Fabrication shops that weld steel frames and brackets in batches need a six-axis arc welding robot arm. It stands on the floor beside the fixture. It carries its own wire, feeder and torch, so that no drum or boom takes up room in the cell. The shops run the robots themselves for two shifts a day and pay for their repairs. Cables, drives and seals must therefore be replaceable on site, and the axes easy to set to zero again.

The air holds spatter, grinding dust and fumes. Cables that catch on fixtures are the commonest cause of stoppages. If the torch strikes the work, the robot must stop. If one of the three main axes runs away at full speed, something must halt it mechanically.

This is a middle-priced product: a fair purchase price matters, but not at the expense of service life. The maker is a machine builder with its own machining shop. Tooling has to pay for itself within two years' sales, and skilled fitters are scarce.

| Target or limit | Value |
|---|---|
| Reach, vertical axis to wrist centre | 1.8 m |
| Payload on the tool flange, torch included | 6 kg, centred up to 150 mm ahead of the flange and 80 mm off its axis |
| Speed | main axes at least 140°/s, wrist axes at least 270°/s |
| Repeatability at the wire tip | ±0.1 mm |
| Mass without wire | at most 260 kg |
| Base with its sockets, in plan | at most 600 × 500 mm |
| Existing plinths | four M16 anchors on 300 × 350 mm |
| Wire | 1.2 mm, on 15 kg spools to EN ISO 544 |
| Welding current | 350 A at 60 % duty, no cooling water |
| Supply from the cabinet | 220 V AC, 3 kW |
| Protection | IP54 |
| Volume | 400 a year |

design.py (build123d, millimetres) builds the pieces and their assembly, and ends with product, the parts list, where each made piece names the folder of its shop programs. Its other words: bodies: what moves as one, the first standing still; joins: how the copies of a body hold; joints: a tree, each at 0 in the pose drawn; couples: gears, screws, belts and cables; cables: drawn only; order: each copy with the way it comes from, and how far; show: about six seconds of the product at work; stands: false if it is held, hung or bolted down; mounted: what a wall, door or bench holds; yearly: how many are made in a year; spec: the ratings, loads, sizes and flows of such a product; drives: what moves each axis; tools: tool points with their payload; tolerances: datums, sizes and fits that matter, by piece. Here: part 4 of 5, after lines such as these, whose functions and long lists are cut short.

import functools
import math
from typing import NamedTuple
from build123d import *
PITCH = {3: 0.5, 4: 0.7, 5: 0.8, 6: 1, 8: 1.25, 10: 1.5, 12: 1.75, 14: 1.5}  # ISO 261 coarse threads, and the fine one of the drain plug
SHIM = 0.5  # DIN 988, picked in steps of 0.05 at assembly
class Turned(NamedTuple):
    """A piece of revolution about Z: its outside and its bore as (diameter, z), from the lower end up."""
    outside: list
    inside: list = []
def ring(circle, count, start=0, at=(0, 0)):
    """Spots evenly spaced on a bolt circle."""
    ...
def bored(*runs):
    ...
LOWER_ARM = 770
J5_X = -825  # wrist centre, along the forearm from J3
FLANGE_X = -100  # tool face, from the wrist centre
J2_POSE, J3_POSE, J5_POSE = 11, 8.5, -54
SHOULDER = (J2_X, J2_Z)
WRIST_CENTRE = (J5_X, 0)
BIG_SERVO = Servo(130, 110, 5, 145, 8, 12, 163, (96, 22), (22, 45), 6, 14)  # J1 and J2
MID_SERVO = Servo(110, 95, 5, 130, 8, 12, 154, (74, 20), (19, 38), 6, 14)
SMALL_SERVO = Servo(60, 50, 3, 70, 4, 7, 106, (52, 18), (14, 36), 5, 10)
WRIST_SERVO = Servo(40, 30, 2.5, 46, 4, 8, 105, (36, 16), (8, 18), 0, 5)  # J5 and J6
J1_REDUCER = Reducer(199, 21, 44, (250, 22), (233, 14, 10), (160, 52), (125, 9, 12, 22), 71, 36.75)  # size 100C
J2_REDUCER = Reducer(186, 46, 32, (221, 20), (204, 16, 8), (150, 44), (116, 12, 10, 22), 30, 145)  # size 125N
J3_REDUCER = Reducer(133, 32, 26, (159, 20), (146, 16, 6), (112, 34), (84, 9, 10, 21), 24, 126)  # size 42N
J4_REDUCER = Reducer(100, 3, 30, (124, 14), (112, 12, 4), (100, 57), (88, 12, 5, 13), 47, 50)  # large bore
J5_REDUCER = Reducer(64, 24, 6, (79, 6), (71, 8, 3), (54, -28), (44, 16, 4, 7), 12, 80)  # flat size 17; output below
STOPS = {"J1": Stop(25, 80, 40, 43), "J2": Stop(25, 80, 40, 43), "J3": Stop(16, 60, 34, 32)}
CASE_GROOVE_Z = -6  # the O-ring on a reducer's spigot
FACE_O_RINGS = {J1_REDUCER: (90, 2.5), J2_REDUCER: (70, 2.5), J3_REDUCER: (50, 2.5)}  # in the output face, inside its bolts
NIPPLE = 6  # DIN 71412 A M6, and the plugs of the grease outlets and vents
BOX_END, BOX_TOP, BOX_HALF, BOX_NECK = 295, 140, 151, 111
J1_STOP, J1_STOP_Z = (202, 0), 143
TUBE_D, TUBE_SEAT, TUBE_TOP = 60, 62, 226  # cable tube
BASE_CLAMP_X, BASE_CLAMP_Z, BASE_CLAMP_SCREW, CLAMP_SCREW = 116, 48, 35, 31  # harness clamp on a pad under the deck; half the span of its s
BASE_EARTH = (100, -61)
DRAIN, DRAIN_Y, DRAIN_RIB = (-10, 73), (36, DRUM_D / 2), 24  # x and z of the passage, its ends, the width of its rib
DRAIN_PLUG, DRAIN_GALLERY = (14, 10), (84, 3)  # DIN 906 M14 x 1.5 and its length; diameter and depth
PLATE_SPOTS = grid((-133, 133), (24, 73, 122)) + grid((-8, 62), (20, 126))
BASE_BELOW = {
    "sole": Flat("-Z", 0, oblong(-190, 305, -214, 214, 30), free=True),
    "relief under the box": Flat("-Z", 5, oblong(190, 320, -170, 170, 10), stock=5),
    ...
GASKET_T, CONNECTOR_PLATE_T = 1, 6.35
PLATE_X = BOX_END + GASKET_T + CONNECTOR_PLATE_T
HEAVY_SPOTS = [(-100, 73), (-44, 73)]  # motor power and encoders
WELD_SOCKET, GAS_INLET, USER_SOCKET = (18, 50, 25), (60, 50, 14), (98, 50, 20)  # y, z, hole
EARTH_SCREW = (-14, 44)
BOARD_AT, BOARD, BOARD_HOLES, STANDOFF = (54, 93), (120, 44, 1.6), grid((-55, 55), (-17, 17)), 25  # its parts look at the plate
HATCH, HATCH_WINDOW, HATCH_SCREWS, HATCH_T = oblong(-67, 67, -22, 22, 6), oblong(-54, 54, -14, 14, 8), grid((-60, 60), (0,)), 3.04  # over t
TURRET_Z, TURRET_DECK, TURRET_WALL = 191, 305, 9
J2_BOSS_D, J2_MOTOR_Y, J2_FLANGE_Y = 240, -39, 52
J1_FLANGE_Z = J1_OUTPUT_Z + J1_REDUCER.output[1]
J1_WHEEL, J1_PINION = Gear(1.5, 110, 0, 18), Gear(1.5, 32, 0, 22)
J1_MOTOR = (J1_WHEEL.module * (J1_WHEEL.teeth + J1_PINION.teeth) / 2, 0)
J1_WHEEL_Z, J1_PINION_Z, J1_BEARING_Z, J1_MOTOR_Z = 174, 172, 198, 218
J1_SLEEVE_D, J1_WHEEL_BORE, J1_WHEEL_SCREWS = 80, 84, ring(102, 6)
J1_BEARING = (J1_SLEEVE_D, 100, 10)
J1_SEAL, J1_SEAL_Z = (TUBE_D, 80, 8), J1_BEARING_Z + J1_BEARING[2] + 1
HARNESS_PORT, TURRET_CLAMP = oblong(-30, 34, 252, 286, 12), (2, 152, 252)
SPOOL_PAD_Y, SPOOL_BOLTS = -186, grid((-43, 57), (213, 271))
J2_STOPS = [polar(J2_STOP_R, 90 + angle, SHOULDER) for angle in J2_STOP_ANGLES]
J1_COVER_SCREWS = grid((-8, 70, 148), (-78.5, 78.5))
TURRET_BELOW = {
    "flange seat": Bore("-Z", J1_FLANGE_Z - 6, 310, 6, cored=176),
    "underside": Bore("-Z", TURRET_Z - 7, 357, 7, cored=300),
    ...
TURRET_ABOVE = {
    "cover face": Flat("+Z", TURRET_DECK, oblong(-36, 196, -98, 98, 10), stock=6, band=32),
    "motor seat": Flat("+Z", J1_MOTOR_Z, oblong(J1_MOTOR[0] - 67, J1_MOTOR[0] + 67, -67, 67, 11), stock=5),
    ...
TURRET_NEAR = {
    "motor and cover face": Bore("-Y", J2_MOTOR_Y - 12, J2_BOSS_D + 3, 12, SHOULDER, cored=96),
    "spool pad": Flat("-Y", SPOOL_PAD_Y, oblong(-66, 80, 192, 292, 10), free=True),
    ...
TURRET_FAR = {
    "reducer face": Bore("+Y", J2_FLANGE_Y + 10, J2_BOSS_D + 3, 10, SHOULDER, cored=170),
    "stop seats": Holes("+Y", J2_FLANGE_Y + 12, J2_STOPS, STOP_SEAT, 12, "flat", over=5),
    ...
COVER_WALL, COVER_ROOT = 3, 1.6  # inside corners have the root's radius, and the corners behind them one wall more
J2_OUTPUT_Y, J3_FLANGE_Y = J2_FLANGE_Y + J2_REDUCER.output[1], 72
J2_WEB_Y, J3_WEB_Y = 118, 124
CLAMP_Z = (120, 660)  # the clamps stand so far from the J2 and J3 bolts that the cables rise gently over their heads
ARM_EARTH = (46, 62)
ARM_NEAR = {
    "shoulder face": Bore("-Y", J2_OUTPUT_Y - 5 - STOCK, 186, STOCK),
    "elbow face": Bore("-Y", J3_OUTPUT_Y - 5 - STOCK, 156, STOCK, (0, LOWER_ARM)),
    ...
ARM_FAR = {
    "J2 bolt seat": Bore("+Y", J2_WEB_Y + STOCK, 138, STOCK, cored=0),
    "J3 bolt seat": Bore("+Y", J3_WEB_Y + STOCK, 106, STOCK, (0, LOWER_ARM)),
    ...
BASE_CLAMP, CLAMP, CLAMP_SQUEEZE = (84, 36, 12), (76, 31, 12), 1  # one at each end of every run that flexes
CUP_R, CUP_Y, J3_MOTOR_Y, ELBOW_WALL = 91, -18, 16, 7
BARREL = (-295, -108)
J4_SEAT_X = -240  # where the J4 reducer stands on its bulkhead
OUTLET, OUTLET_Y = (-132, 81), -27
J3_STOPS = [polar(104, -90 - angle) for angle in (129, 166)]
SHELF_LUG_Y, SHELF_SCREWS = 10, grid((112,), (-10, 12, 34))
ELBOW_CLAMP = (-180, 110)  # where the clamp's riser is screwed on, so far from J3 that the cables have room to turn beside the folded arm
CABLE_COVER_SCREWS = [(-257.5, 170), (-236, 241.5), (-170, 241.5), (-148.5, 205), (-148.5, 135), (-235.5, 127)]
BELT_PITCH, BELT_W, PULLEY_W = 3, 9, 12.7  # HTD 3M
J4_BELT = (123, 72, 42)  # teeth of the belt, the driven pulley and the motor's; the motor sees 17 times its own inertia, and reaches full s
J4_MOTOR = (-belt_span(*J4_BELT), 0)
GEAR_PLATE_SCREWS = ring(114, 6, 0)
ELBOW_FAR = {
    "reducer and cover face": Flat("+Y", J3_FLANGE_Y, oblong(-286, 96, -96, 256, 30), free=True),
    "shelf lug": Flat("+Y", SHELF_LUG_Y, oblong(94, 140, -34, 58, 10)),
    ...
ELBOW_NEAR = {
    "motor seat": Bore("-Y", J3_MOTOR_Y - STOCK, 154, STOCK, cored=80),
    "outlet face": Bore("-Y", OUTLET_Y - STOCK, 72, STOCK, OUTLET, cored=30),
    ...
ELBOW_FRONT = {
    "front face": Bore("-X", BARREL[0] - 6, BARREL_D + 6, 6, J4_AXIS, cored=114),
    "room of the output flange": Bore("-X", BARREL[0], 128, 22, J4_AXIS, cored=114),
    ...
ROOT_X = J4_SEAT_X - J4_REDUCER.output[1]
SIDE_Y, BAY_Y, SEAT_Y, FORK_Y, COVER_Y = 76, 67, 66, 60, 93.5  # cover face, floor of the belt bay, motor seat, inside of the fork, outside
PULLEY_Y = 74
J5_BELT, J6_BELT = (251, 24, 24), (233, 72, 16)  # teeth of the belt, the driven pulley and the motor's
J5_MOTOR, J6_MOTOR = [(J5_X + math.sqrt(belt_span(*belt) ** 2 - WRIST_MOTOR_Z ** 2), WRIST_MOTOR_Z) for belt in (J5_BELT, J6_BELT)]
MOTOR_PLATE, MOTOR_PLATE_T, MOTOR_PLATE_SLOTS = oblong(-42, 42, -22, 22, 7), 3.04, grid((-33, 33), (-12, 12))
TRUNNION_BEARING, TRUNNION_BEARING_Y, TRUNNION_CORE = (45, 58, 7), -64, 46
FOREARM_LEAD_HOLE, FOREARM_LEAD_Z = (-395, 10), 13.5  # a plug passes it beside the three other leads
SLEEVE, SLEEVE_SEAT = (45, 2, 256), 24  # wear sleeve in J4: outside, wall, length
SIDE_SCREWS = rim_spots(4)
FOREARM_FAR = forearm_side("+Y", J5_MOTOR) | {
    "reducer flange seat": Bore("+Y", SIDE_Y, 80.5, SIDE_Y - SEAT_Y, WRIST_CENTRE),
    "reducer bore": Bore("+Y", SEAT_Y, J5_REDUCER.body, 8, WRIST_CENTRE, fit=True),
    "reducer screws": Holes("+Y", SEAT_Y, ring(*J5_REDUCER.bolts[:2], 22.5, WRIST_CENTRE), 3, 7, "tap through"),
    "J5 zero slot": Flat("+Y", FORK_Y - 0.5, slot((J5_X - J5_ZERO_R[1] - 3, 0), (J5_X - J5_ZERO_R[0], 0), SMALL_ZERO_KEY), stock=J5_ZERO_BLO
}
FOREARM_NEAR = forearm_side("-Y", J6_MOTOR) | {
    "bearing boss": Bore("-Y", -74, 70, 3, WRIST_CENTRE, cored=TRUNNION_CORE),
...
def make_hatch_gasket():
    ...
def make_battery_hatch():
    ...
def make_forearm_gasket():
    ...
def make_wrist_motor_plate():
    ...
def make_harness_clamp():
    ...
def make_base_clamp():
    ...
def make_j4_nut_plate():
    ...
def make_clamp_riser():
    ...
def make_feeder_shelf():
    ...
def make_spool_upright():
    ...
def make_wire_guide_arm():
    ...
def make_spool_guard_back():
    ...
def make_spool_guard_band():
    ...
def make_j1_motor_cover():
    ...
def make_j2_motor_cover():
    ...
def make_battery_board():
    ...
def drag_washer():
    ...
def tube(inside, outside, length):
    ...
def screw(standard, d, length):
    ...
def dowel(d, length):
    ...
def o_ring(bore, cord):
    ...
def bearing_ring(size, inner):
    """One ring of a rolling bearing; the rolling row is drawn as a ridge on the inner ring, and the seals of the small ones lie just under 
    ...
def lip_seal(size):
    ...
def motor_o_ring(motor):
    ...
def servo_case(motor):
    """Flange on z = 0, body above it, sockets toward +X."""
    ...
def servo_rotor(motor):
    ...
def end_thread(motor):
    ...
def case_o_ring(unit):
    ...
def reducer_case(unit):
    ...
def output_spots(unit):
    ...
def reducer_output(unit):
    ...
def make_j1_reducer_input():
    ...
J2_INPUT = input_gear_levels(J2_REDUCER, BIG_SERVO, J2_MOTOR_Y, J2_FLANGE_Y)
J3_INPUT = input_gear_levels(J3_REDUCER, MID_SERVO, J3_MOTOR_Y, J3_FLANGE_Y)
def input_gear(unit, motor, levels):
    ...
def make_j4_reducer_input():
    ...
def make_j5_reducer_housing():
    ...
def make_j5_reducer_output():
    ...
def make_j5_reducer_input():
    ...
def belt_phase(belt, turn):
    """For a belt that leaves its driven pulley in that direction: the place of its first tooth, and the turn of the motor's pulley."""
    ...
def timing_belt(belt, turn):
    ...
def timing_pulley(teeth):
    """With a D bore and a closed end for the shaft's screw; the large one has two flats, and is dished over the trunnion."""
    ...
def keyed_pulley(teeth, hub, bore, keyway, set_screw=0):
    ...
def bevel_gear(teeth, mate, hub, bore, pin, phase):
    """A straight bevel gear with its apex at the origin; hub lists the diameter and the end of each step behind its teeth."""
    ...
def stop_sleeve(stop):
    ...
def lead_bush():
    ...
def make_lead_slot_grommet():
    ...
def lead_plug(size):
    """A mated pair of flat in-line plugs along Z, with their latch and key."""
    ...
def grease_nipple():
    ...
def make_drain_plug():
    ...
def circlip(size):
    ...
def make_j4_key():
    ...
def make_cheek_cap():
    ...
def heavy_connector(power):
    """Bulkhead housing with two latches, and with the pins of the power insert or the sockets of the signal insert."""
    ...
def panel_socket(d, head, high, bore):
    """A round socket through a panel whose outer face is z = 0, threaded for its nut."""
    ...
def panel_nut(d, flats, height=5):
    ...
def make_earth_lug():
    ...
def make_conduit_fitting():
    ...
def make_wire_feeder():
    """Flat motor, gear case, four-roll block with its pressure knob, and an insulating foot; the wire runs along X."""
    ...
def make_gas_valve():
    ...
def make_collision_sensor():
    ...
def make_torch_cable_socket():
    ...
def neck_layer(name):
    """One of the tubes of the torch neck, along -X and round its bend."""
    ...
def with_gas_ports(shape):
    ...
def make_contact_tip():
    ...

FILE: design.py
def make_hub_cap():
    with BuildPart() as cap:
        spun("Z", [(HUB_BORE - 1, -8), (HUB_BORE + 0.5, -6), (HUB_BORE + 0.5, 0), (HUB_BORE + 3, 0), (HUB_BORE + 3, 2, 1), (0, 2), (0, -1), (HUB_BORE - 6, -1), (HUB_BORE - 6, -8)])
    return cap.part


def make_wire_spool():
    with BuildPart() as spool:
        turned(Turned([(SPOOL_D - 2, 0), (SPOOL_D, 1), (SPOOL_D, 5), (262, 5), (262, SPOOL_W - 5), (SPOOL_D, SPOOL_W - 5), (SPOOL_D, SPOOL_W - 2.5), (SPOOL_D - 2, SPOOL_W - 1.5), (262, SPOOL_W)], bored((SPOOL_BORE, 0, SPOOL_W))))
        disc("Z", 10, 0, 22, SPOOL_PIN, CUT)
    return spool.part


# ---------------------------------------------------------------- Seats of the units

J1_SEAT, J2_SEAT, J3_SEAT = seat("-Z", J1_FLANGE_Z), seat("+Y", J2_FLANGE_Y, SHOULDER), AT_J3 * seat("+Y", J3_FLANGE_Y)
J2_OUTPUT_SEAT, J3_OUTPUT_SEAT = AT_J2 * seat("+Y", J2_FLANGE_Y), AT_J2 * seat("+Y", J3_FLANGE_Y, (0, LOWER_ARM))
J4_SEAT, J5_SEAT = AT_J4 * seat("+X", ROOT_X), AT_J4 * seat("+Y", SEAT_Y, WRIST_CENTRE)
J1_MOTOR_SEAT, J2_MOTOR_SEAT, J3_MOTOR_SEAT = seat("+Z", J1_MOTOR_Z, J1_MOTOR), seat("-Y", J2_MOTOR_Y, SHOULDER), AT_J3 * seat("-Y", J3_MOTOR_Y)
J4_MOTOR_SEAT, J5_MOTOR_SEAT, J6_MOTOR_SEAT = AT_J4 * seat("-X", BARREL[1], J4_MOTOR), AT_J4 * seat("-Y", SEAT_Y, J5_MOTOR), AT_J4 * seat("+Y", -SEAT_Y, J6_MOTOR)
J1_PINION_SEAT = seat("+Z", J1_PINION_Z, J1_MOTOR, 180 / J1_PINION.teeth)
J4_SHAFT_SEAT, INPUT_SHAFT_SEAT = AT_J4 * seat("+X", J4_SHAFT_X), AT_J4 * seat("-Y", INPUT_SHAFT_Y, WRIST_CENTRE)
PINION_SEAT = AT_J5 * seat("+X", PINION_X, PINION_AT, 180 / J6_PINION.teeth)
INPUT_BEVEL_SEAT, PINION_BEVEL_SEAT = AT_J4 * seat("-Y", PINION_AT[0], WRIST_CENTRE), AT_J5 * seat("-X", 0, PINION_AT, -180 / J6_PINION.teeth)
HOLDER_SEAT, SPINDLE_SEAT = AT_J5 * seat("-X", HOLDER_X), AT_STAND * seat("-Y", -STAND_T)
AT_RISER = AT_J3 * Pos(ELBOW_CLAMP[0], J3_FLANGE_Y, ELBOW_CLAMP[1])
CLAMP_SEATS = [AT_J2 * Pos(0, J2_WEB_Y, CLAMP_Z[0]), AT_J2 * Pos(0, J3_WEB_Y, CLAMP_Z[1]),
               seat("-Y", TURRET_CLAMP[1], TURRET_CLAMP[::2]), AT_RISER * RISER_SEAT]
STOP_SEATS = {"J1": [seat("+Z", J1_STOP_Z, J1_STOP)], "J2": [seat("+Y", J2_FLANGE_Y, spot) for spot in J2_STOPS], "J3": [AT_J3 * seat("+Y", J3_FLANGE_Y, spot) for spot in J3_STOPS]}
BELT_Y, PULLEY_END_Y = PULLEY_Y + (PULLEY_W - BELT_W) / 2, PULLEY_Y + PULLEY_W
J4_BELT_TURN, J5_BELT_TURN, J6_BELT_TURN = 180, *[math.degrees(math.atan2(side * z, x - J5_X)) for side, (x, z) in ((-1, J5_MOTOR), (1, J6_MOTOR))]
J4_PULLEY_TURN, J5_PULLEY_TURN, J6_PULLEY_TURN = [belt_phase(*belt)[1] for belt in ((J4_BELT, J4_BELT_TURN), (J5_BELT, J5_BELT_TURN), (J6_BELT, J6_BELT_TURN))]
J4_PULLEY_SEAT = AT_J4 * seat("+X", J4_PULLEY_X, J4_MOTOR, J4_PULLEY_TURN)
# Each motor has leads of its own, which plug into the harness under the J1 motor cover or the elbow's cable cover
POWER_PLUG, SIGNAL_PLUG = (30, 13, 50, 8), (18, 11, 44, 7)  # width, thickness, length, lead
PLUG_CONTACTS = 2  # the leads end so far from the plug's middle
TURRET_PLUGS = {"J1 power": (14, 330), "J2 power": (-6, 330), "J1 encoder": (14, 360), "J2 encoder": (-6, 360)}  # x, z; they lie along y
ELBOW_PLUG_X, ELBOW_PLUGS = -202, {"J3 power": (90, 224), "J3 encoder": (116, 221), "J4 power": (86, 207), "J4 encoder": (112, 207),
                                   "J5 power": (86, 192), "J5 encoder": (112, 192), "J6 power": (86, 177), "J6 encoder": (112, 177)}  # y, z; they lie along x
PLUG_SEATS = {name: seat("+Y", 0, spot, 90) for name, spot in TURRET_PLUGS.items()} | {name: AT_J3 * seat("+X", ELBOW_PLUG_X, spot) for name, spot in ELBOW_PLUGS.items()}
POWER_LEADS = ("J1 power", "J2 power", "J3 power")
BRAKE_WASHER_Z = SPRING_Z + BRAKE_SPRING[4]
SOCKETS = {"Welding socket": (WELD_SOCKET, 38, 26, 13, 32), "Gas inlet": (GAS_INLET, 22, 28, 5, 19), "Signal socket": (USER_SOCKET, 30, 18, 12, 26)}  # head, height, bore, nut


class Screws(NamedTuple):
    """A set of like screws; their heads bear at level and look that way."""
    body: str
    d: int
    length: float
    frame: Location
    way: str
    level: float
    spots: list
    standard: str = "ISO4762"


BOARD_SPOTS = CONNECTOR_HOLES["standoffs"].spots
SCREWS = {
    "Connector plate screw": Screws("base", 5, 16, FLOOR, "+X", PLATE_X, PLATE_SPOTS),
    "Connector screw": Screws("base", 4, 10, FLOOR, "+X", PLATE_X + 5, CONNECTOR_HOLES["connector screws"].spots),
    "Hatch screw": Screws("base", 4, 10, FLOOR, "+X", PLATE_X + GASKET_T + HATCH_T, CONNECTOR_HOLES["hatch screws"].spots),
    "Earth screw": Screws("base", 5, 6, FLOOR, "-X", PLATE_X - CONNECTOR_PLATE_T - 1, [EARTH_SCREW]),
    "Base earth screw": Screws("base", 5, 10, FLOOR, "-Z", TUBE_SEAT - 1, [BASE_EARTH]),
    "Board screw": Screws("base", 3, 8, FLOOR, "-X", PLATE_X - STANDOFF - BOARD[2], BOARD_SPOTS, "ISO7380"),
    "J1 carrier bolt": Screws("base", 12, 40, FLOOR, "-Z", TUBE_SEAT, BASE_BELOW["carrier bolts"].spots),
    "Cable tube screw": Screws("base", 5, 20, FLOOR, "-Z", TUBE_FOOT - BELL_H + BELL_SINK, BASE_BELOW["tube screws"].spots),
    "Base clamp screw": Screws("base", 5, 45, FLOOR, "-Z", BASE_CLAMP_Z - BASE_CLAMP[1], BASE_BELOW["clamp screws"].spots),
    "J1 case bolt": Screws("turret", 10, 40, FLOOR, "-Z", J1_FLANGE_Z - J1_REDUCER.flange[1], TURRET_BELOW["case bolts"].spots),
    "J1 wheel screw": Screws("J1 wheel", 6, 20, FLOOR, "+Z", J1_WHEEL_Z + J1_WHEEL.high - 7, J1_WHEEL_SCREWS),
    "J1 pinion set screw": Screws("J1 rotor", 6, 8, J1_PINION_SEAT, *J1_PINION_HOLES["set screw"][:3], "ISO4026"),
    "J1 motor screw": Screws("turret", 8, 20, FLOOR, "+Z", J1_MOTOR_Z + BIG_SERVO.flange, TURRET_ABOVE["motor screws"].spots),
    "J1 vent plug": Screws("turret", NIPPLE, 8, FLOOR, "+Z", J1_MOTOR_Z + 2, TURRET_BELOW["grease ports"].spots[1:], "ISO4026"),
    "J1 cover screw": Screws("turret", 4, 10, FLOOR, "+Z", TURRET_DECK + COVER_WALL, J1_COVER_SCREWS),
    "Turret clamp screw": Screws("turret", 5, 40, FLOOR, "+Z", TURRET_CLAMP[2] + CLAMP[1], TURRET_ABOVE["clamp screws"].spots),
    "J2 case bolt": Screws("turret", 8, 35, FLOOR, "+Y", J2_FLANGE_Y + J2_REDUCER.flange[1], TURRET_FAR["case bolts"].spots),
    "J2 draw screw": Screws("J2 rotor", 6, 50, J2_SEAT, "+Z", J2_INPUT[2], [(0, 0)]),
    "J2 motor screw": Screws("turret", 8, 25, FLOOR, "-Y", J2_MOTOR_Y - BIG_SERVO.flange, TURRET_NEAR["motor screws"].spots),
    "J2 grease plug": Screws("lower arm", NIPPLE, 8, AT_J2, *ARM_FAR["J2 grease outlet"][:3], "ISO4026"),
    "J2 cover screw": Screws("turret", 5, 12, FLOOR, "-Y", J2_MOTOR_Y - COVER_WALL, TURRET_NEAR["cover screws"].spots),
    "J2 output bolt": Screws("lower arm", 10, 40, AT_J2, "+Y", J2_WEB_Y, ARM_NEAR["J2 bolts"].spots),
    "J3 output bolt": Screws("lower arm", 10, 35, AT_J2, "+Y", J3_WEB_Y, ARM_NEAR["J3 bolts"].spots),
    "Lower clamp screw": Screws("lower arm", 5, 40, AT_J2, "+Y", J2_WEB_Y + CLAMP[1], ARM_FAR["lower clamp screws"].spots),
    "Upper clamp screw": Screws("lower arm", 5, 40, AT_J2, "+Y", J3_WEB_Y + CLAMP[1], ARM_FAR["upper clamp screws"].spots),
    "Arm earth screw": Screws("lower arm", 5, 10, AT_J2, "+Y", J2_WEB_Y + 1, [ARM_EARTH]),
    "J3 case bolt": Screws("elbow", 6, 35, AT_J3, "+Y", J3_FLANGE_Y + J3_REDUCER.flange[1], ELBOW_FAR["case bolts"].spots),
    "J3 draw screw": Screws("J3 rotor", 6, 35, J3_SEAT, "+Z", J3_INPUT[2], [(0, 0)]),
    "J3 motor screw": Screws("elbow", 8, 25, AT_J3, "-Y", J3_MOTOR_Y - MID_SERVO.flange, ELBOW_NEAR["motor screws"].spots),
    "J3 grease plug": Screws("lower arm", NIPPLE, 8, AT_J2, *ARM_FAR["J3 grease outlet"][:3], "ISO4026"),
    "Riser screw": Screws("elbow", 5, 35, AT_J3, "+Y", J3_FLANGE_Y + RISER_LEDGE[0], ELBOW_FAR["clamp screws"].spots),
    "Elbow clamp screw": Screws("elbow", 5, 45, CLAMP_SEATS[-1], "+Y", CLAMP[1], RISER_TOP["clamp screws"].spots),
    "Outlet cap screw": Screws("elbow", 4, 12, AT_J3, "-Y", OUTLET_Y - 4, ELBOW_NEAR["outlet screws"].spots),
    "Cable cover screw": Screws("elbow", 4, 30, AT_J3, "+Y", J3_FLANGE_Y + 22, CABLE_COVER_SCREWS),
    "J4 disc screw": Screws("elbow", 5, 25, AT_J3, "+X", J4_SEAT_X + 14, ELBOW_FRONT["reducer screws"].spots),
    "J4 case screw": Screws("forearm", 4, 25, AT_J4, "+X", ROOT_X + J4_REDUCER.flange[1], FOREARM_BEHIND["reducer screws"].spots),
    "J4 shaft screw": Screws("J4 shaft", 3, 12, J4_SHAFT_SEAT, "+Z", 7, J4_SHAFT_HOLES["flange screws"].spots),

    "Gear plate screw": Screws("elbow", 5, 16, AT_J4, "+X", GEAR_COVER_X - 5.5, GEAR_PLATE_SCREWS),
    "J4 motor screw": Screws("elbow", 4, 25, AT_J4, "-X", BARREL[1] - SMALL_SERVO.flange, GEAR_PLATE_BACK["motor screws"].spots),
    "J4 pulley set screw": Screws("J4 rotor", 3, 6, J4_PULLEY_SEAT, "+Y", J4_MOTOR_HUB[0] / 2, [(0, sum(J4_MOTOR_HUB[1:]) / 2)], "ISO4026"),
    "Gear cover screw": Screws("elbow", 3, 25, AT_J4, "+X", GEAR_COVER_X + GEAR_SCREW_SEAT, GEAR_COVER_SCREWS),
    "Shelf screw": Screws("elbow", 8, 25, AT_J3, "+Y", SHELF_LUG_Y + SHELF_T, SHELF_SCREWS),
    "Feeder screw": Screws("elbow", 5, 12, AT_J3, "+Z", SHELF_Z + 7, FEEDER_SCREWS),
    "Valve screw": Screws("elbow", 4, 8, AT_J3, "+Z", SHELF_Z + 2.5, VALVE_SCREWS),
    "J5 reducer screw": Screws("forearm", 3, 12, AT_J4, "+Y", SEAT_Y + J5_REDUCER.above, FOREARM_FAR["reducer screws"].spots),
    "J5 output screw": Screws("wrist", 4, 16, AT_J5, "-Y", FAR_CHEEK[0], WRIST_FAR["output screws"].spots),
    "J5 motor screw": Screws("forearm", 4, 10, AT_J4, "+Y", SEAT_Y + MOTOR_PLATE_T, ring(WRIST_SERVO.circle, 4, 45, J5_MOTOR)),
    "J6 motor screw": Screws("forearm", 4, 10, AT_J4, "-Y", -SEAT_Y - MOTOR_PLATE_T, ring(WRIST_SERVO.circle, 4, 45, J6_MOTOR)),
    "J5 tension screw": Screws("forearm", 4, 10, AT_J4, "+Y", SEAT_Y + MOTOR_PLATE_T, FOREARM_FAR["motor plate screws"].spots),
    "J6 tension screw": Screws("forearm", 4, 10, AT_J4, "-Y", -SEAT_Y - MOTOR_PLATE_T, FOREARM_NEAR["motor plate screws"].spots),
    "J5 motor pulley screw": Screws("J5 rotor", 3, 8, AT_J4, "+Y", PULLEY_END_Y, [J5_MOTOR], "ISO7380"),
    "J5 pulley screw": Screws("J5 input", 3, 8, AT_J4, "+Y", PULLEY_END_Y, [WRIST_CENTRE], "ISO7380"),
    "J6 motor pulley screw": Screws("J6 rotor", 3, 8, AT_J4, "-Y", -PULLEY_END_Y, [J6_MOTOR], "ISO7380"),
    "J6 pulley screw": Screws("J6 input", 4, 10, AT_J4, "-Y", -PULLEY_END_Y, [WRIST_CENTRE], "ISO7380"),
    "Near cover screw": Screws("forearm", 3, 12, AT_J4, "-Y", -SIDE_Y - GASKET_T - SIDE_SCREW_SEAT, SIDE_SCREWS),
    "Far cover screw": Screws("forearm", 3, 12, AT_J4, "+Y", SIDE_Y + GASKET_T + SIDE_SCREW_SEAT, SIDE_SCREWS),
    "Trunnion screw": Screws("wrist", 3, 12, AT_J5, "-Y", TRUNNION_Y - TRUNNION_SCREW_Z, TRUNNION_SCREWS),
    "J6 mesh screw": Screws("wrist", 4, 8, AT_J5, "+Z", ECCENTRICITY + ECCENTRIC_FLAT + 8, MESH_SCREWS, "ISO4026"),
    "J6 grease plug": Screws("wrist", NIPPLE, 8, AT_J5, *WRIST_FAR["grease ports"][:3], "ISO4026"),
    "Retainer screw": Screws("wrist", 3, 12, AT_J5, "-X", WRIST_FRONT - 7, RETAINER_SCREWS),
    "Ring gear screw": Screws("flange", 3, 25, AT_J5, "-X", FLANGE_X + 5, RING_GEAR_HOLES["flange screws"].spots),
    "Insulator screw": Screws("flange", 4, 12, AT_J5, "-X", SENSOR_X + 7, TOOL_SCREWS),
    "Sensor screw": Screws("flange", 4, 16, AT_J5, "-X", SENSOR_X - 6, SENSOR_SCREWS),
    "Holder screw": Screws("flange", 4, 30, AT_J5, "-X", HOLDER_X - 22, HOLDER_SCREWS),
    "Neck clamp screw": Screws("flange", 5, 35, HOLDER_SEAT, "-X", -NECK_SCREW_SEAT, [NECK_SCREW]),
    "Stand bolt": Screws("turret", 10, 20, FLOOR, "-Y", STAND_Y + 10.5, SPOOL_BOLTS),
    "Guide arm screw": Screws("turret", 6, 20, AT_STAND, "+Z", STAND_TOP + STAND_T - 6.5, GUIDE_SCREWS),
    "Guard screw": Screws("turret", 5, 12, AT_STAND, "-Y", -STAND_T - GUARD_BACK_T, GUARD_SCREWS, "ISO7380"),
    "Spindle bolt": Screws("turret", 10, 25, AT_STAND, "+Y", 0, [(0, 0)]),
    "Brake screw": Screws("turret", 10, 30, SPINDLE_SEAT, "+Z", BRAKE_WASHER_Z + BRAKE_WASHER[2], [(0, 0)]),
    "Drive pin screw": Screws("spool", 5, 12, SPINDLE_SEAT, "-Z", HUB_Z, [SPOOL_PIN], "ISO7380"),
}


def screwed(name):
    s = SCREWS[name]
    return [s.frame * seat(s.way, s.level, spot) * screw(s.standard, s.d, s.length) for spot in s.spots]


def stop_pins(axis):
    stop = STOPS[axis]
    return [place * Pos(0, 0, -stop.depth) * dowel(stop.d, stop.length) for place in STOP_SEATS[axis]]


def stop_sleeves(axis):
    return [place * stop_sleeve(STOPS[axis]) for place in STOP_SEATS[axis]]


def face_ring(unit):
    bore, cord = FACE_O_RINGS[unit]
    return Pos(0, 0, unit.output[1] - 0.4 * cord) * o_ring(bore, cord)


def through_panel(name):
    (y, z, d), head, high, bore, _ = SOCKETS[name]
    return seat("+X", PLATE_X, (y, z)) * panel_socket(d, head, high, bore)


def behind_panel(name):
    (y, z, d), *_, flats = SOCKETS[name]
    return seat("-X", PLATE_X - CONNECTOR_PLATE_T, (y, z)) * panel_nut(d, flats)


if __name__ == "__main__":
    big_case, big_rotor, wrist_case, wrist_rotor = servo_case(BIG_SERVO), servo_rotor(BIG_SERVO), servo_case(WRIST_SERVO), servo_rotor(WRIST_SERVO)
    clamp, motor_plate, gasket = make_harness_clamp(), make_wrist_motor_plate(), make_forearm_gasket()
    big_ring, standoff, lug = o_ring(*motor_o_ring(BIG_SERVO)), tube(3, 4.2, STANDOFF), make_earth_lug()
    assembly = Compound(children=[
        FLOOR * make_base(),  # Base-1
        seat("+X", BOX_END) * make_connector_gasket(),  # Connector gasket-1
        seat("+X", BOX_END + GASKET_T) * make_connector_plate(),  # Connector plate-1
        seat("+X", PLATE_X, HEAVY_SPOTS[0]) * heavy_connector(True),  # Base connector-1
        seat("+X", PLATE_X, HEAVY_SPOTS[1]) * heavy_connector(False),  # Encoder connector-1
        through_panel("Welding socket"),  # Welding socket-1
        behind_panel("Welding socket"),  # Welding socket nut-1
        through_panel("Gas inlet"),  # Gas inlet-1
        behind_panel("Gas inlet"),  # Gas inlet nut-1
        through_panel("Signal socket"),  # Signal socket-1
        behind_panel("Signal socket"),  # Signal socket nut-1
        *[seat("-X", PLATE_X, spot) * standoff for spot in BOARD_SPOTS],  # Board standoff
        seat("+X", PLATE_X - STANDOFF - BOARD[2], BOARD_AT) * make_battery_board(),  # Encoder battery board-1
        seat("+X", PLATE_X, BOARD_AT) * make_hatch_gasket(),  # Hatch gasket-1
        seat("+X", PLATE_X + GASKET_T, BOARD_AT) * make_battery_hatch(),  # Battery hatch-1
        seat("+Y", DRAIN_Y[1], DRAIN) * make_drain_plug(),  # J1 drain plug-1
        seat("-X", PLATE_X - CONNECTOR_PLATE_T, EARTH_SCREW, -90) * lug,  # Earth lug-1
        seat("-Z", TUBE_SEAT, BASE_EARTH) * lug,  # Earth lug-2
        AT_J2 * seat("+Y", J2_WEB_Y, ARM_EARTH, -90) * lug,  # Earth lug-3
        seat("-X", BASE_CLAMP_X, (0, BASE_CLAMP_Z)) * Pos(0, 0, -BASE_CLAMP[2] / 2) * make_base_clamp(),  # Base clamp-1
        *stop_pins("J1"),  # J1 stop pin
        *stop_sleeves("J1"),  # J1 stop sleeve
        Pos(0, 0, TUBE_FOOT) * make_j1_cable_tube(),  # J1 cable tube-1
        Pos(0, 0, TUBE_FOOT + BELL_SPIGOTS[0]) * make_j1_tube_liner(),  # J1 tube liner-1
        Pos(0, 0, TUBE_FOOT - BELL_H) * make_lower_bell_mouth(),  # Lower bell mouth-1
        seat("-Z", TUBE_TOP + BELL_H) * make_upper_bell_mouth(),  # Upper bell mouth-1
        Pos(0, 0, TUBE_FOOT + TUBE_GROOVE[0] + TUBE_GROOVE[1] / 2) * o_ring(*TUBE_O_RING),  # J1 tube O-ring-1

        FLOOR * make_turret(),  # Turret-1
        J1_SEAT * reducer_case(J1_REDUCER),  # J1 reducer case-1
        J1_SEAT * reducer_output(J1_REDUCER),  # J1 reducer carrier-1
        J1_SEAT * make_j1_reducer_input(),  # J1 reducer centre gear-1
        J1_SEAT * Pos(0, 0, CASE_GROOVE_Z) * o_ring(*case_o_ring(J1_REDUCER)),  # J1 case O-ring-1
        J1_SEAT * face_ring(J1_REDUCER),  # J1 face O-ring-1
        Pos(0, 0, J1_WHEEL_Z) * make_j1_centre_wheel(),  # J1 centre wheel-1
        Pos(0, 0, J1_BEARING_Z) * bearing_ring(J1_BEARING, True),  # J1 bearing inner ring-1
        Pos(0, 0, J1_BEARING_Z) * bearing_ring(J1_BEARING, False),  # J1 bearing outer ring-1
        seat("-Z", J1_SEAL_Z + J1_SEAL[2]) * lip_seal(J1_SEAL),  # J1 tube seal-1
        J1_MOTOR_SEAT * Rot(0, 0, 180) * big_case,  # J1 motor-1
        J1_MOTOR_SEAT * Rot(0, 0, 180 / J1_PINION.teeth) * big_rotor,  # J1 motor rotor-1
        J1_MOTOR_SEAT * Pos(0, 0, 1) * big_ring,  # J1 motor O-ring-1
        J1_PINION_SEAT * make_j1_pinion(),  # J1 pinion-1
        seat("+Z", J1_MOTOR_Z + 2, TURRET_BELOW["grease ports"].spots[0]) * grease_nipple(),  # J1 grease nipple-1
        Pos(0, 0, TURRET_DECK) * make_j1_motor_cover(),  # J1 motor cover-1

        J2_SEAT * reducer_case(J2_REDUCER),  # J2 reducer case-1
        J2_OUTPUT_SEAT * reducer_output(J2_REDUCER),  # J2 reducer output-1
        J2_SEAT * input_gear(J2_REDUCER, BIG_SERVO, J2_INPUT),  # J2 reducer input gear-1
        J2_SEAT * Pos(0, 0, CASE_GROOVE_Z) * o_ring(*case_o_ring(J2_REDUCER)),  # J2 case O-ring-1
        J2_OUTPUT_SEAT * face_ring(J2_REDUCER),  # J2 face O-ring-1
        J2_MOTOR_SEAT * Rot(0, 0, -90) * big_case,  # J2 motor-1
        J2_MOTOR_SEAT * big_rotor,  # J2 motor rotor-1
        J2_MOTOR_SEAT * Pos(0, 0, 1) * big_ring,  # J2 motor O-ring-1
        seat("-Y", J2_MOTOR_Y, TURRET_NEAR["grease inlet"].spots[0]) * grease_nipple(),  # J2 grease nipple-1
        J2_MOTOR_SEAT * make_j2_motor_cover(),  # J2 motor cover-1
        FLOOR * make_lead_slot_grommet(),  # Lead slot grommet-1
        *[PLUG_SEATS[name] * lead_plug(POWER_PLUG) for name in POWER_LEADS],  # Power lead plug
        *[place * lead_plug(SIGNAL_PLUG) for name, place in PLUG_SEATS.items() if name not in POWER_LEADS],  # Small lead plug
        *stop_pins("J2"),  # J2 stop pin
        *stop_sleeves("J2"),  # J2 stop sleeve
        AT_J2 * make_lower_arm(),  # Lower arm-1
        *[place * Pos(0, 0, -CLAMP[2] / 2) * clamp for place in CLAMP_SEATS],  # Harness clamp
        AT_RISER * make_clamp_riser(),  # Clamp riser-1

        AT_J3 * make_elbow_housing(),  # Elbow housing-1
        J3_SEAT * reducer_case(J3_REDUCER),  # J3 reducer case-1
        J3_OUTPUT_SEAT * reducer_output(J3_REDUCER),  # J3 reducer output-1
        J3_SEAT * input_gear(J3_REDUCER, MID_SERVO, J3_INPUT),  # J3 reducer input gear-1
        J3_SEAT * Pos(0, 0, CASE_GROOVE_Z) * o_ring(*case_o_ring(J3_REDUCER)),  # J3 case O-ring-1
        J3_OUTPUT_SEAT * face_ring(J3_REDUCER),  # J3 face O-ring-1
        J3_MOTOR_SEAT * Rot(0, 0, 180) * servo_case(MID_SERVO),  # J3 motor-1
        J3_MOTOR_SEAT * servo_rotor(MID_SERVO),  # J3 motor rotor-1
        J3_MOTOR_SEAT * Pos(0, 0, 1) * o_ring(*motor_o_ring(MID_SERVO)),  # J3 motor O-ring-1
        AT_J3 * seat("-Y", J3_MOTOR_Y, ELBOW_NEAR["grease inlet"].spots[0]) * grease_nipple(),  # J3 grease nipple-1
        *stop_pins("J3"),  # J3 stop pin
        *stop_sleeves("J3"),  # J3 stop sleeve
        AT_J3 * seat("-Y", OUTLET_Y, OUTLET) * make_outlet_cap(),  # Outlet cap-1
        AT_J3 * Pos(0, J3_FLANGE_Y, 0) * make_elbow_cable_cover(),  # Elbow cable cover-1

        J4_SEAT * reducer_case(J4_REDUCER),  # J4 reducer case-1
        J4_SEAT * reducer_output(J4_REDUCER),  # J4 reducer disc-1
        J4_SEAT * make_j4_reducer_input(),  # J4 wave generator-1
        J4_SHAFT_SEAT * make_j4_hollow_shaft(),  # J4 hollow shaft-1
        J4_SHAFT_SEAT * make_j4_key(),  # J4 key-1
        J4_SHAFT_SEAT * Pos(0, 0, J4_GROOVE_Z) * circlip(J4_CIRCLIP),  # J4 circlip-1
        AT_J4 * seat("+X", J4_BEARING_X) * bearing_ring(J4_BEARING, True),  # J4 bearing inner ring-1
        AT_J4 * seat("+X", J4_BEARING_X) * bearing_ring(J4_BEARING, False),  # J4 bearing outer ring-1
        AT_J4 * seat("+X", J4_PULLEY_X) * keyed_pulley(J4_BELT[1], J4_HUB, J4_BEARING[0], J4_KEYWAY),  # J4 pulley-1
        AT_J4 * seat("+X", BARREL[1]) * make_j4_gear_plate(),  # J4 gear plate-1
        J4_MOTOR_SEAT * Rot(0, 0, 90) * servo_case(SMALL_SERVO),  # J4 motor-1
        J4_MOTOR_SEAT * Rot(0, 0, -J4_PULLEY_TURN) * servo_rotor(SMALL_SERVO),  # J4 motor rotor-1
        AT_J4 * seat("+X", GEAR_COVER_X, J4_MOTOR) * make_j4_nut_plate(),  # J4 nut plate-1
        J4_PULLEY_SEAT * keyed_pulley(J4_BELT[2], J4_MOTOR_HUB, SMALL_SERVO.shaft[0], keyway_for(SMALL_SERVO), 3),  # J4 motor pulley-1
        AT_J4 * seat("+X", J4_PULLEY_X + (PULLEY_W - BELT_W) / 2, turn=J4_BELT_TURN) * timing_belt(J4_BELT, J4_BELT_TURN),  # J4 belt-1
        AT_J4 * seat("+X", GEAR_COVER_X) * make_j4_gear_cover(),  # J4 gear cover-1
        AT_J4 * seat("+X", ROOT_X - SLEEVE_SEAT) * make_j4_sleeve(),  # J4 cable sleeve-1

        AT_J4 * make_forearm(),  # Forearm-1
        AT_J4 * seat("-Z", FOREARM_LEAD_Z, FOREARM_LEAD_HOLE) * lead_bush(),  # Lead bush-1
        *[AT_J4 * Plane.XZ.offset(y).location * gasket for y in (SIDE_Y, -SIDE_Y - GASKET_T)],  # Forearm gasket
        AT_J4 * Pos(0, -SIDE_Y - GASKET_T, 0) * make_near_forearm_cover(),  # Near forearm cover-1
        AT_J4 * Pos(0, SIDE_Y + GASKET_T, 0) * make_far_forearm_cover(),  # Far forearm cover-1
        AT_J4 * seat("+Y", SEAT_Y, J5_MOTOR) * motor_plate,  # Wrist motor plate-1
        AT_J4 * seat("-Y", -SEAT_Y, J6_MOTOR) * motor_plate,  # Wrist motor plate-2
        J5_MOTOR_SEAT * wrist_case,  # J5 motor-1
        J5_MOTOR_SEAT * Rot(0, 0, -J5_PULLEY_TURN) * wrist_rotor,  # J5 motor rotor-1
        AT_J4 * seat("+Y", PULLEY_Y, J5_MOTOR, J5_PULLEY_TURN) * timing_pulley(J5_BELT[2]),  # J5 motor pulley-1
        AT_J4 * seat("+Y", PULLEY_Y, WRIST_CENTRE) * timing_pulley(J5_BELT[1]),  # J5 pulley-1
        AT_J4 * seat("+Y", BELT_Y, WRIST_CENTRE, J5_BELT_TURN) * timing_belt(J5_BELT, J5_BELT_TURN),  # J5 belt-1
        J5_SEAT * make_j5_reducer_housing(),  # J5 reducer housing-1
        J5_SEAT * make_j5_reducer_input(),  # J5 wave generator-1
        AT_J5 * seat("+Y", SEAT_Y) * make_j5_reducer_output(),  # J5 reducer output-1
        J6_MOTOR_SEAT * Rot(0, 0, 180) * wrist_case,  # J6 motor-1
        J6_MOTOR_SEAT * Rot(0, 0, -J6_PULLEY_TURN) * wrist_rotor,  # J6 motor rotor-1
        AT_J4 * seat("-Y", -PULLEY_Y, J6_MOTOR, J6_PULLEY_TURN) * timing_pulley(J6_BELT[2]),  # J6 motor pulley-1
        AT_J4 * seat("-Y", -PULLEY_Y, WRIST_CENTRE) * timing_pulley(J6_BELT[1]),  # J6 pulley-1
        AT_J4 * seat("-Y", -BELT_Y, WRIST_CENTRE, J6_BELT_TURN) * timing_belt(J6_BELT, J6_BELT_TURN),  # J6 belt-1

        AT_J5 * make_wrist_body(),  # Wrist body-1
        AT_J5 * seat("-Y", TRUNNION_Y) * make_j5_trunnion(),  # J5 trunnion-1
        AT_J5 * seat("-Y", TRUNNION_BEARING_Y) * bearing_ring(TRUNNION_BEARING, True),  # Trunnion bearing inner ring-1
        AT_J5 * seat("-Y", TRUNNION_BEARING_Y) * bearing_ring(TRUNNION_BEARING, False),  # Trunnion bearing outer ring-1
        INPUT_SHAFT_SEAT * make_j6_input_shaft(),  # J6 input shaft-1
        *[AT_J5 * seat("-Y", y) * bearing_ring(INPUT_BEARING, True) for y in INPUT_BEARINGS_Y],  # Input bearing inner ring
        *[AT_J5 * seat("-Y", y) * bearing_ring(INPUT_BEARING, False) for y in INPUT_BEARINGS_Y],  # Input bearing outer ring

        INPUT_BEVEL_SEAT * bevel_gear(*BEVEL_TEETH, BEVEL_HUBS[0], BEVEL_BORES[0], BEVEL_PINS[0], -J5_POSE),  # J6 bevel pinion-1
        *[AT_J5 * seat("-Y", y + SHIM) * tube(INPUT_BEARING[0] + 0.05, 18, SHIM) for y in INPUT_BEARINGS_Y],  # Input shim
        INPUT_BEVEL_SEAT * seat("+X", -6, (0, BEVEL_PINS[0])) * tube(1.6, BEVEL_PIN_D, 12),  # Bevel pinion pin-1
        PINION_SEAT * make_j6_pinion_shaft(),  # J6 pinion shaft-1
        *[AT_J5 * seat("+X", x, PINION_AT) * bearing_ring(PINION_BEARING, True) for x in PINION_BEARINGS_X],  # Pinion bearing inner ring
        *[AT_J5 * seat("+X", x, PINION_AT) * bearing_ring(PINION_BEARING, False) for x in PINION_BEARINGS_X],  # Pinion bearing outer ring
        AT_J5 * seat("+X", PINION_BEARINGS_X[0] + PINION_BEARING[2], PINION_AT) * make_j6_pinion_spacer(),  # J6 pinion spacer-1
        PINION_BEVEL_SEAT * bevel_gear(*BEVEL_TEETH[::-1], BEVEL_HUBS[1], BEVEL_BORES[1], BEVEL_PINS[1], 180 + 180 / J6_PINION.teeth + 180 / BEVEL_TEETH[1]),  # J6 bevel wheel-1
        AT_J5 * seat("+X", ECCENTRIC_END, PINION_AT) * tube(PINION_BEARING[0] + 0.05, 14, SHIM),  # Pinion shim-1
        AT_J5 * seat("-X", PINION_BEARINGS_X[0], ECCENTRIC_AT) * tube(SLEEVE_SHIM[0], SLEEVE_SHIM[1] - 0.1, SHIM),  # Sleeve shim-1
        AT_J5 * seat("+X", PINION_BEARINGS_X[0], ECCENTRIC_AT) * make_j6_eccentric_sleeve(),  # J6 eccentric sleeve-1
        PINION_BEVEL_SEAT * seat("+X", -8, (0, BEVEL_PINS[1])) * tube(1.6, BEVEL_PIN_D, 16),  # Bevel wheel pin-1
        AT_J5 * seat("+X", WRIST_BEHIND["bevel room"].level - CHEEK_CAP[1] - 1, PINION_AT) * make_cheek_cap(),  # Cheek cap-1
        AT_J5 * seat("-X", WRIST_AHEAD["cable way"].level) * lip_seal(J6_TAIL_SEAL),  # J6 tail seal-1
        AT_J5 * seat("+X", RING_GEAR_X) * make_j6_ring_gear(),  # J6 ring gear-1
        AT_J5 * seat("-X", J6_BEARING_X) * bearing_ring(J6_BEARING, True),  # J6 bearing inner ring-1
        AT_J5 * seat("-X", J6_BEARING_X) * bearing_ring(J6_BEARING, False),  # J6 bearing outer ring-1
        AT_J5 * seat("+X", FLANGE_X) * make_tool_flange(),  # Tool flange-1
        AT_J5 * seat("-X", WRIST_FRONT + 2) * make_j6_retainer(),  # J6 retainer-1
        AT_J5 * seat("+X", WRIST_FRONT - 11) * lip_seal(J6_SEAL),  # J6 seal-1

        AT_J5 * seat("-X", FLANGE_X + DOWEL_DEPTH, TOOL_DOWEL) * dowel(*DOWEL),  # Tool dowel-1
        AT_J5 * seat("-X", SENSOR_X) * Pos(*SENSOR_DOWEL, DOWEL_DEPTH - DOWEL[1]) * dowel(*DOWEL),  # Sensor dowel-1
        HOLDER_SEAT * Pos(*HOLDER_DOWEL, -DOWEL_DEPTH) * dowel(*DOWEL),  # Holder dowel-1
        AT_J5 * seat("-X", INSULATOR_X) * make_torch_insulator(),  # Torch insulator-1
        AT_J5 * seat("-X", SENSOR_X) * make_collision_sensor(),  # Collision sensor-1
        HOLDER_SEAT * make_torch_holder(),  # Torch holder-1
        HOLDER_SEAT * seat("+X", NECK_SCREW_SEAT, NECK_SCREW) * panel_nut(5, 8, 4.7),  # Neck clamp nut-1
        AT_NECK * neck_layer("tube"),  # Torch neck-1
        AT_NECK * neck_layer("insulation"),  # Neck insulation-1
        AT_NECK * neck_layer("conductor"),  # Neck conductor-1
        AT_NECK * neck_layer("liner"),  # Neck liner-1
        AT_J5 * seat("-X", NECK_X) * make_torch_cable_socket(),  # Torch cable socket-1
        AT_NECK_END * turned_piece(NOZZLE_SEAT),  # Nozzle seat-1
        AT_NECK_END * with_gas_ports(TIP_HOLDER),  # Tip holder-1
        AT_NECK_END * with_gas_ports(GAS_DIFFUSER),  # Gas diffuser-1
        AT_NECK_END * Pos(0, 0, TIP_Z) * make_contact_tip(),  # Contact tip-1
        AT_NECK_END * Pos(0, 0, NOZZLE_Z) * turned_piece(NOZZLE),  # Gas nozzle-1
        AT_J3 * make_feeder_shelf(),  # Feeder shelf-1
        AT_J4 * make_wire_feeder(),  # Wire feeder-1
        AT_J4 * make_gas_valve(),  # Gas valve-1

        AT_STAND * make_spool_upright(),  # Spool upright-1
        AT_STAND * Pos(0, 0, STAND_TOP) * make_wire_guide_arm(),  # Wire guide arm-1
        AT_STAND * seat("+Z", STAND_TOP + STAND_T, CONDUIT_AT) * make_conduit_fitting(),  # Conduit fitting-1
        AT_STAND * seat("-Z", STAND_TOP, CONDUIT_AT) * panel_nut(16, 24),  # Conduit nut-1
        SPINDLE_SEAT * make_spool_guard_back(),  # Spool guard back-1
        SPINDLE_SEAT * Rot(0, 0, GUARD_ARC[0]) * make_spool_guard_band(),  # Spool guard band-1
        SPINDLE_SEAT * make_spool_spindle(),  # Spool spindle-1
        *[SPINDLE_SEAT * Pos(0, 0, z) * drag_washer() for z in DRAG_Z],  # Drag washer
        SPINDLE_SEAT * Pos(0, 0, HUB_Z) * make_spool_hub(),  # Spool hub-1
        SPINDLE_SEAT * Pos(*SPOOL_PIN, SPOOL_Z) * tube(*DRIVE_PIN),  # Spool drive pin-1
        SPINDLE_SEAT * Pos(0, 0, HUB_GROOVE_Z + 0.05) * Rot(0, 0, 180) * circlip(HUB_CIRCLIP),  # Hub circlip-1
        SPINDLE_SEAT * Pos(0, 0, SPRING_Z) * make_brake_spring(),  # Brake spring-1
        SPINDLE_SEAT * Pos(0, 0, BRAKE_WASHER_Z) * tube(*BRAKE_WASHER),  # Brake washer-1
        SPINDLE_SEAT * Pos(0, 0, HUB_Z + HUB_L) * make_hub_cap(),  # Hub cap-1
        SPINDLE_SEAT * Pos(0, 0, SPOOL_Z) * make_wire_spool(),  # Wire spool-1
        SPINDLE_SEAT * Pos(0, 0, SPOOL_Z + SPOOL_W) * make_spool_nut(),  # Spool nut-1

        *screwed("Connector plate screw"),  # Connector plate screw
        *screwed("Connector screw"),  # Connector screw
        *screwed("Hatch screw"),  # Hatch screw
        *screwed("Earth screw"),  # Earth screw
        *screwed("Base earth screw"),  # Base earth screw
        *screwed("Board screw"),  # Board screw
        *screwed("J1 carrier bolt"),  # J1 carrier bolt
        *screwed("Cable tube screw"),  # Cable tube screw
        *screwed("Base clamp screw"),  # Base clamp screw
        *screwed("J1 case bolt"),  # J1 case bolt
        *screwed("J1 wheel screw"),  # J1 wheel screw
        *screwed("J1 pinion set screw"),  # J1 pinion set screw
        *screwed("J1 motor screw"),  # J1 motor screw
        *screwed("J1 vent plug"),  # J1 vent plug
        *screwed("J1 cover screw"),  # J1 cover screw
        *screwed("Turret clamp screw"),  # Turret clamp screw
        *screwed("J2 case bolt"),  # J2 case bolt
        *screwed("J2 draw screw"),  # J2 draw screw
        *screwed("J2 motor screw"),  # J2 motor screw
        *screwed("J2 grease plug"),  # J2 grease plug
        *screwed("J2 cover screw"),  # J2 cover screw
        *screwed("J2 output bolt"),  # J2 output bolt
        *screwed("J3 output bolt"),  # J3 output bolt
        *screwed("Lower clamp screw"),  # Lower clamp screw
        *screwed("Upper clamp screw"),  # Upper clamp screw
        *screwed("Arm earth screw"),  # Arm earth screw
        *screwed("J3 case bolt"),  # J3 case bolt
        *screwed("J3 draw screw"),  # J3 draw screw
        *screwed("J3 motor screw"),  # J3 motor screw
        *screwed("J3 grease plug"),  # J3 grease plug
        *screwed("Riser screw"),  # Riser screw
        *screwed("Elbow clamp screw"),  # Elbow clamp screw
        *screwed("Outlet cap screw"),  # Outlet cap screw
        *screwed("Cable cover screw"),  # Cable cover screw
        *screwed("J4 disc screw"),  # J4 disc screw
        *screwed("J4 case screw"),  # J4 case screw
        *screwed("J4 shaft screw"),  # J4 shaft screw
        *screwed("Gear plate screw"),  # Gear plate screw
        *screwed("J4 motor screw"),  # J4 motor screw
        *screwed("J4 pulley set screw"),  # J4 pulley set screw
        *screwed("Gear cover screw"),  # Gear cover screw
        *screwed("Shelf screw"),  # Shelf screw
        *screwed("Feeder screw"),  # Feeder screw
        *screwed("Valve screw"),  # Valve screw
        *screwed("J5 reducer screw"),  # J5 reducer screw
        *screwed("J5 output screw"),  # J5 output screw
        *screwed("J5 motor screw"),  # J5 motor screw
        *screwed("J6 motor screw"),  # J6 motor screw
        *screwed("J5 tension screw"),  # J5 tension screw
        *screwed("J6 tension screw"),  # J6 tension screw
        *screwed("J5 motor pulley screw"),  # J5 motor pulley screw
        *screwed("J5 pulley screw"),  # J5 pulley screw
        *screwed("J6 motor pulley screw"),  # J6 motor pulley screw
        *screwed("J6 pulley screw"),  # J6 pulley screw
        *screwed("Near cover screw"),  # Near cover screw
        *screwed("Far cover screw"),  # Far cover screw
        *screwed("Trunnion screw"),  # Trunnion screw
        *screwed("J6 mesh screw"),  # J6 mesh screw
        *screwed("J6 grease plug"),  # J6 grease plug
        *screwed("Retainer screw"),  # Retainer screw
        *screwed("Ring gear screw"),  # Ring gear screw
        *screwed("Insulator screw"),  # Insulator screw
        *screwed("Sensor screw"),  # Sensor screw
        *screwed("Holder screw"),  # Holder screw
        *screwed("Neck clamp screw"),  # Neck clamp screw
        *screwed("Stand bolt"),  # Stand bolt
        *screwed("Guide arm screw"),  # Guide arm screw
        *screwed("Guard screw"),  # Guard screw
        *screwed("Spindle bolt"),  # Spindle bolt
        *screwed("Brake screw"),  # Brake screw
        *screwed("Drive pin screw"),  # Drive pin screw
    ])


# ---------------------------------------------------------------- Product

BLUE, BLACK = "#1e6cf0 paint", "black paint"
IRON, CAST_ALU, ALU, GEAR_STEEL = "ductile iron", "aluminium A356", "aluminium 6061-T6", "alloy steel 42CrMo4"
LOCKS = {**dict.fromkeys(("J1 cover screw", "J2 cover screw", "Guard screw"), "nylon patch"),  # liquid thread lock would crack these covers
         **dict.fromkeys(("Earth screw", "Base earth screw", "Arm earth screw"), "serrated head"), **dict.fromkeys(("J1 vent plug", "J2 grease plug", "J3 grease plug", "J6 grease plug"), "thread sealant"), **dict.fromkeys(("Brake screw", "Elbow clamp screw"), "nylon patch")}
COUNTS = {"Power lead plug": len(POWER_LEADS), "Small lead plug": len(PLUG_SEATS) - len(POWER_LEADS), "Input shim": 2, "Board standoff": 4, "Earth lug": 3,
          "Harness clamp": len(CLAMP_SEATS), "Forearm gasket": 2, "Drag washer": 2,
          **{f"{axis} stop {part}": len(places) for axis, places in STOP_SEATS.items() for part in ("pin", "sleeve")},
          **{f"{shaft} bearing {side} ring": 2 for shaft in ("Input", "Pinion") for side in ("inner", "outer")},
          **{name: len(s.spots) for name, s in SCREWS.items()}}


def copies(*names):
    """All copies of these pieces; a name that ends in its number stands for that copy."""
    return [copy for name in names for copy in ([name] if name[-2] == "-" else [f"{name}-{k + 1}" for k in range(COUNTS.get(name, 1))])]


def at(frame, *spot):
    return [round(v, 4) for v in (frame * Pos(*spot)).position]


def heading(frame, way):
    return [round(v, 6) for v in (frame * Pos(towards(way))).position - frame.position]


def thread(male, d, start, end, spots=((0, 0),), pitch=0):
    return [{"male": male, "d": d, "pitch": pitch or PITCH[d], "from": [*spot, start], "to": [*spot, end]} for spot in spots]


def made(name, material, finish, **more):
    return {name: {"folder": name.lower().replace(" ", "_"), "material": material, "finish": finish, **more}}


def bought(name, sold_as, material, finish, grams, threads=(), **more):
    return {name: {"bought": sold_as, "material": material, "finish": finish, "grams": grams, **({"threads": threads} if threads else {}), **more}}


def servo(axis, motor, rating, grams):
    sold_as = f"AC servo motor {motor.frame} frame {rating}, 17-bit absolute encoder and thermal protector"
    flange = () if motor.key else thread(False, motor.screw, 0, motor.flange, ring(motor.circle, 4, 45))
    end = thread(False, end_thread(motor), -motor.shaft[1], 2.5 * end_thread(motor) - motor.shaft[1])
    return bought(f"{axis} motor", sold_as, ALU, BLACK, 0.75 * grams, flange) | bought(f"{axis} motor rotor", sold_as, "steel C45", "steel", 0.25 * grams, end)


def reducer(axis, unit, sold_as, parts, grams, input_threads=()):
    face, depth = unit.output[1], math.copysign(unit.threads[3], unit.output[1])
    threads = ((), thread(False, unit.threads[2], face, face - depth, output_spots(unit)), input_threads)
    return {name: entry for part, mass, tapped in zip(parts, grams, threads) for name, entry in bought(f"{axis} {part}", sold_as, GEAR_STEEL, "steel", mass, tapped).items()}


def bearing(name, sold_as, grams):
    inner, outer = (bought(f"{name} bearing {side} ring", sold_as, "bearing steel 100Cr6", "steel", grams / 2) for side in ("inner", "outer"))
    return inner | outer


def seal(name, size, grams):
    return bought(name, "radial shaft seal {} x {} x {} NBR".format(*size), "rubber NBR", "black rubber", grams)


def ring_seal(name, size):
    return {name: {"bought": "ORING {:g}x{:g}".format(*size)}}


def neck_part(name, material, finish, grams, threads=()):
    return bought(name, "air-cooled robot torch neck 350 A at 60 percent, insulated conductor in a steel tube, with wire liner for 1.2 mm", material, finish, grams, threads)


def at_neck_end(male, size, length):
    return [{"male": male, "d": size[0], "pitch": size[1], "from": at(NECK_END, 0, 0, 0), "to": at(NECK_END, 0, 0, -length)}]


def socket(name, sold_as, material, finish, grams):
    d = SOCKETS[name][0][2]
    return (bought(name, sold_as, material, finish, grams, thread(True, d, 0, -CONNECTOR_PLATE_T - 17, pitch=1.5))
            | bought(f"{name} nut", f"panel nut M{d}x1.5", "brass C360", "nickel", d / 2, thread(False, d, 0, 5, pitch=1.5)))


PIECES = [
    made("Base", IRON, BLUE), made("Turret", IRON, BLUE), made("Lower arm", IRON, BLUE),
    made("Elbow housing", CAST_ALU, BLUE), made("Forearm", CAST_ALU, BLUE), made("Wrist body", CAST_ALU, BLUE),
    made("Near forearm cover", CAST_ALU, BLUE), made("Far forearm cover", CAST_ALU, BLUE),
    made("J4 gear cover", CAST_ALU, BLUE), made("Elbow cable cover", CAST_ALU, BLUE),
    made("J1 motor cover", "ABS", "black plastic"), made("J2 motor cover", "ABS", "black plastic"),
    made("Connector plate", "mild steel S235", BLACK), made("Connector gasket", "rubber NBR", "black rubber"), made("Forearm gasket", "rubber NBR", "black rubber"),
    made("Encoder battery board", "FR4", "green"), made("J1 cable tube", "steel C45", "blackened steel"),
    made("Battery hatch", "mild steel S235", BLACK), made("Hatch gasket", "rubber NBR", "black rubber"),
    made("J1 tube liner", "acetal (POM)", "black plastic"), made("Lower bell mouth", "acetal (POM)", "black plastic"), made("Upper bell mouth", "acetal (POM)", "black plastic"),
    made("J1 centre wheel", GEAR_STEEL, "steel"), made("J1 pinion", GEAR_STEEL, "steel"),
    made("Harness clamp", "acetal (POM)", "black plastic"), made("Base clamp", "acetal (POM)", "black plastic"),
    made("Clamp riser", "acetal (POM)", "black plastic"), made("Outlet cap", "acetal (POM)", "black plastic"),
    made("J4 hollow shaft", "steel C45", "steel"), made("J4 nut plate", "mild steel S235", "zinc steel"), made("J6 eccentric sleeve", "steel C45", "steel"),
    made("J4 gear plate", ALU, BLUE), made("J4 cable sleeve", "acetal (POM)", "black plastic"), made("Wrist motor plate", "mild steel S235", "zinc steel"),
    made("J5 trunnion", "steel C45", "steel"), made("J6 input shaft", GEAR_STEEL, "steel"), made("J6 pinion shaft", GEAR_STEEL, "steel"),
    made("J6 pinion spacer", "steel C45", "steel"), made("J6 ring gear", GEAR_STEEL, "steel"), made("Tool flange", "steel C45", "blackened steel"),
    made("J6 retainer", ALU, BLACK), made("Torch insulator", "phenolic laminate", "black plastic"), made("Torch holder", "phenolic laminate", "black plastic"),
    made("Feeder shelf", "mild steel S235", BLACK), made("Spool upright", ALU, BLACK), made("Wire guide arm", ALU, BLACK),
    made("Spool guard back", "PC", "#26292f plastic"), made("Spool guard band", "PC", "#26292f plastic"),  # smoked sheet that light shows through
    made("Spool spindle", "steel C45", "zinc steel"), made("Brake spring", "spring steel", "steel"),
    made("Spool hub", "acetal (POM)", "black plastic", threads=thread(True, HUB_THREAD[0], 100, HUB_L, pitch=HUB_THREAD[1])),
    made("Spool nut", "acetal (POM)", "dark grey plastic", threads=thread(False, HUB_THREAD[0], 0, NUT_H - 2, pitch=HUB_THREAD[1])),

    servo("J1", BIG_SERVO, "2 kW 7.7 N m with 24 V brake 12 N m", 9500), servo("J2", BIG_SERVO, "2 kW 7.7 N m with 24 V brake 12 N m", 9500),
    servo("J3", MID_SERVO, "1.2 kW 4 N m with 24 V brake 8 N m", 6200), servo("J4", SMALL_SERVO, "200 W 0.64 N m with 24 V brake 1.3 N m", 1300),
    servo("J5", WRIST_SERVO, "150 W 0.48 N m with 24 V brake 0.5 N m", 700), servo("J6", WRIST_SERVO, "150 W 0.48 N m with 24 V brake 0.5 N m", 700),
    reducer("J1", J1_REDUCER, "hollow cycloidal reducer 100C 36.75:1 980 N m", ("reducer case", "reducer carrier", "reducer centre gear"), (8800, 8700, 2000),
            thread(False, 6, J1_FLANGE_Z - J1_WHEEL_Z, J1_FLANGE_Z - J1_WHEEL_Z + 11, J1_WHEEL_SCREWS)),
    reducer("J2", J2_REDUCER, "cycloidal reducer 125N 145:1 1225 N m", ("reducer case", "reducer output", "reducer input gear"), (5600, 7800, 500)),
    reducer("J3", J3_REDUCER, "cycloidal reducer 42N 126:1 412 N m", ("reducer case", "reducer output", "reducer input gear"), (2400, 3650, 250)),
    reducer("J4", J4_REDUCER, "sealed large-bore strain wave reducer size 32 50:1 39 N m", ("reducer case", "reducer disc", "wave generator"), (900, 1100, 400),
            thread(False, 3, J4_REDUCER.output[1], J4_REDUCER.output[1] - 8, J4_SHAFT_HOLES["flange screws"].spots)),
    reducer("J5", J5_REDUCER, "flat strain wave reducer size 17 80:1 22 N m", ("reducer housing", "reducer output", "wave generator"), (280, 220, 80),
            thread(False, 3, PULLEY_Y + PULLEY_SEAT - SEAT_Y, PULLEY_Y + PULLEY_SEAT - SEAT_Y - 7.5)),
    bearing("J1", "deep groove ball bearing 6816 80 x 100 x 10", 150), bearing("J4", "deep groove ball bearing 6811-2RS 55 x 72 x 9", 83),
    bearing("Trunnion", "deep groove ball bearing 6809-2RS 45 x 58 x 7", 40), bearing("J6", "crossed roller bearing 6013 60 x 90 x 13", 300),
    bearing("Input", "deep groove ball bearing 6001-2RS 12 x 28 x 8", 22), bearing("Pinion", "deep groove ball bearing 608-2RS 8 x 22 x 7", 12),
    bought("Input shim", f"shim ring 12 x 18 x {SHIM}, steel, DIN 988", "spring steel", "steel", 0.5), bought("Pinion shim", f"shim ring 8 x 14 x {SHIM}, steel, DIN 988", "spring steel", "steel", 0.4),
    bought("Sleeve shim", "shim ring {} x {} x {}, steel, DIN 988".format(*SLEEVE_SHIM, SHIM), "spring steel", "steel", 1),
    bought("J1 drain plug", "taper screw plug DIN906 M14x1.5, steel, hexagon socket 7", "mild steel S235", "blackened steel", 9.4, thread(True, DRAIN_PLUG[0], 0, -DRAIN_PLUG[1])),  # with thread sealant
    seal("J1 tube seal", J1_SEAL, 25), seal("J6 seal", J6_SEAL, 10), seal("J6 tail seal", J6_TAIL_SEAL, 4),
    *[ring_seal(f"{axis} case O-ring", case_o_ring(unit)) for axis, unit in (("J1", J1_REDUCER), ("J2", J2_REDUCER), ("J3", J3_REDUCER))],
    *[ring_seal(f"{axis} motor O-ring", motor_o_ring(motor)) for axis, motor in (("J1", BIG_SERVO), ("J2", BIG_SERVO), ("J3", MID_SERVO))],
    *[ring_seal(f"J{k + 1} face O-ring", size) for k, size in enumerate(FACE_O_RINGS.values())], ring_seal("J1 tube O-ring", TUBE_O_RING),
    *[bought(f"{axis} grease nipple", "straight cone-head grease nipple, M6 x 5", "mild steel S235", "zinc steel", 3, thread(True, NIPPLE, 0, -5)) for axis in STOPS],
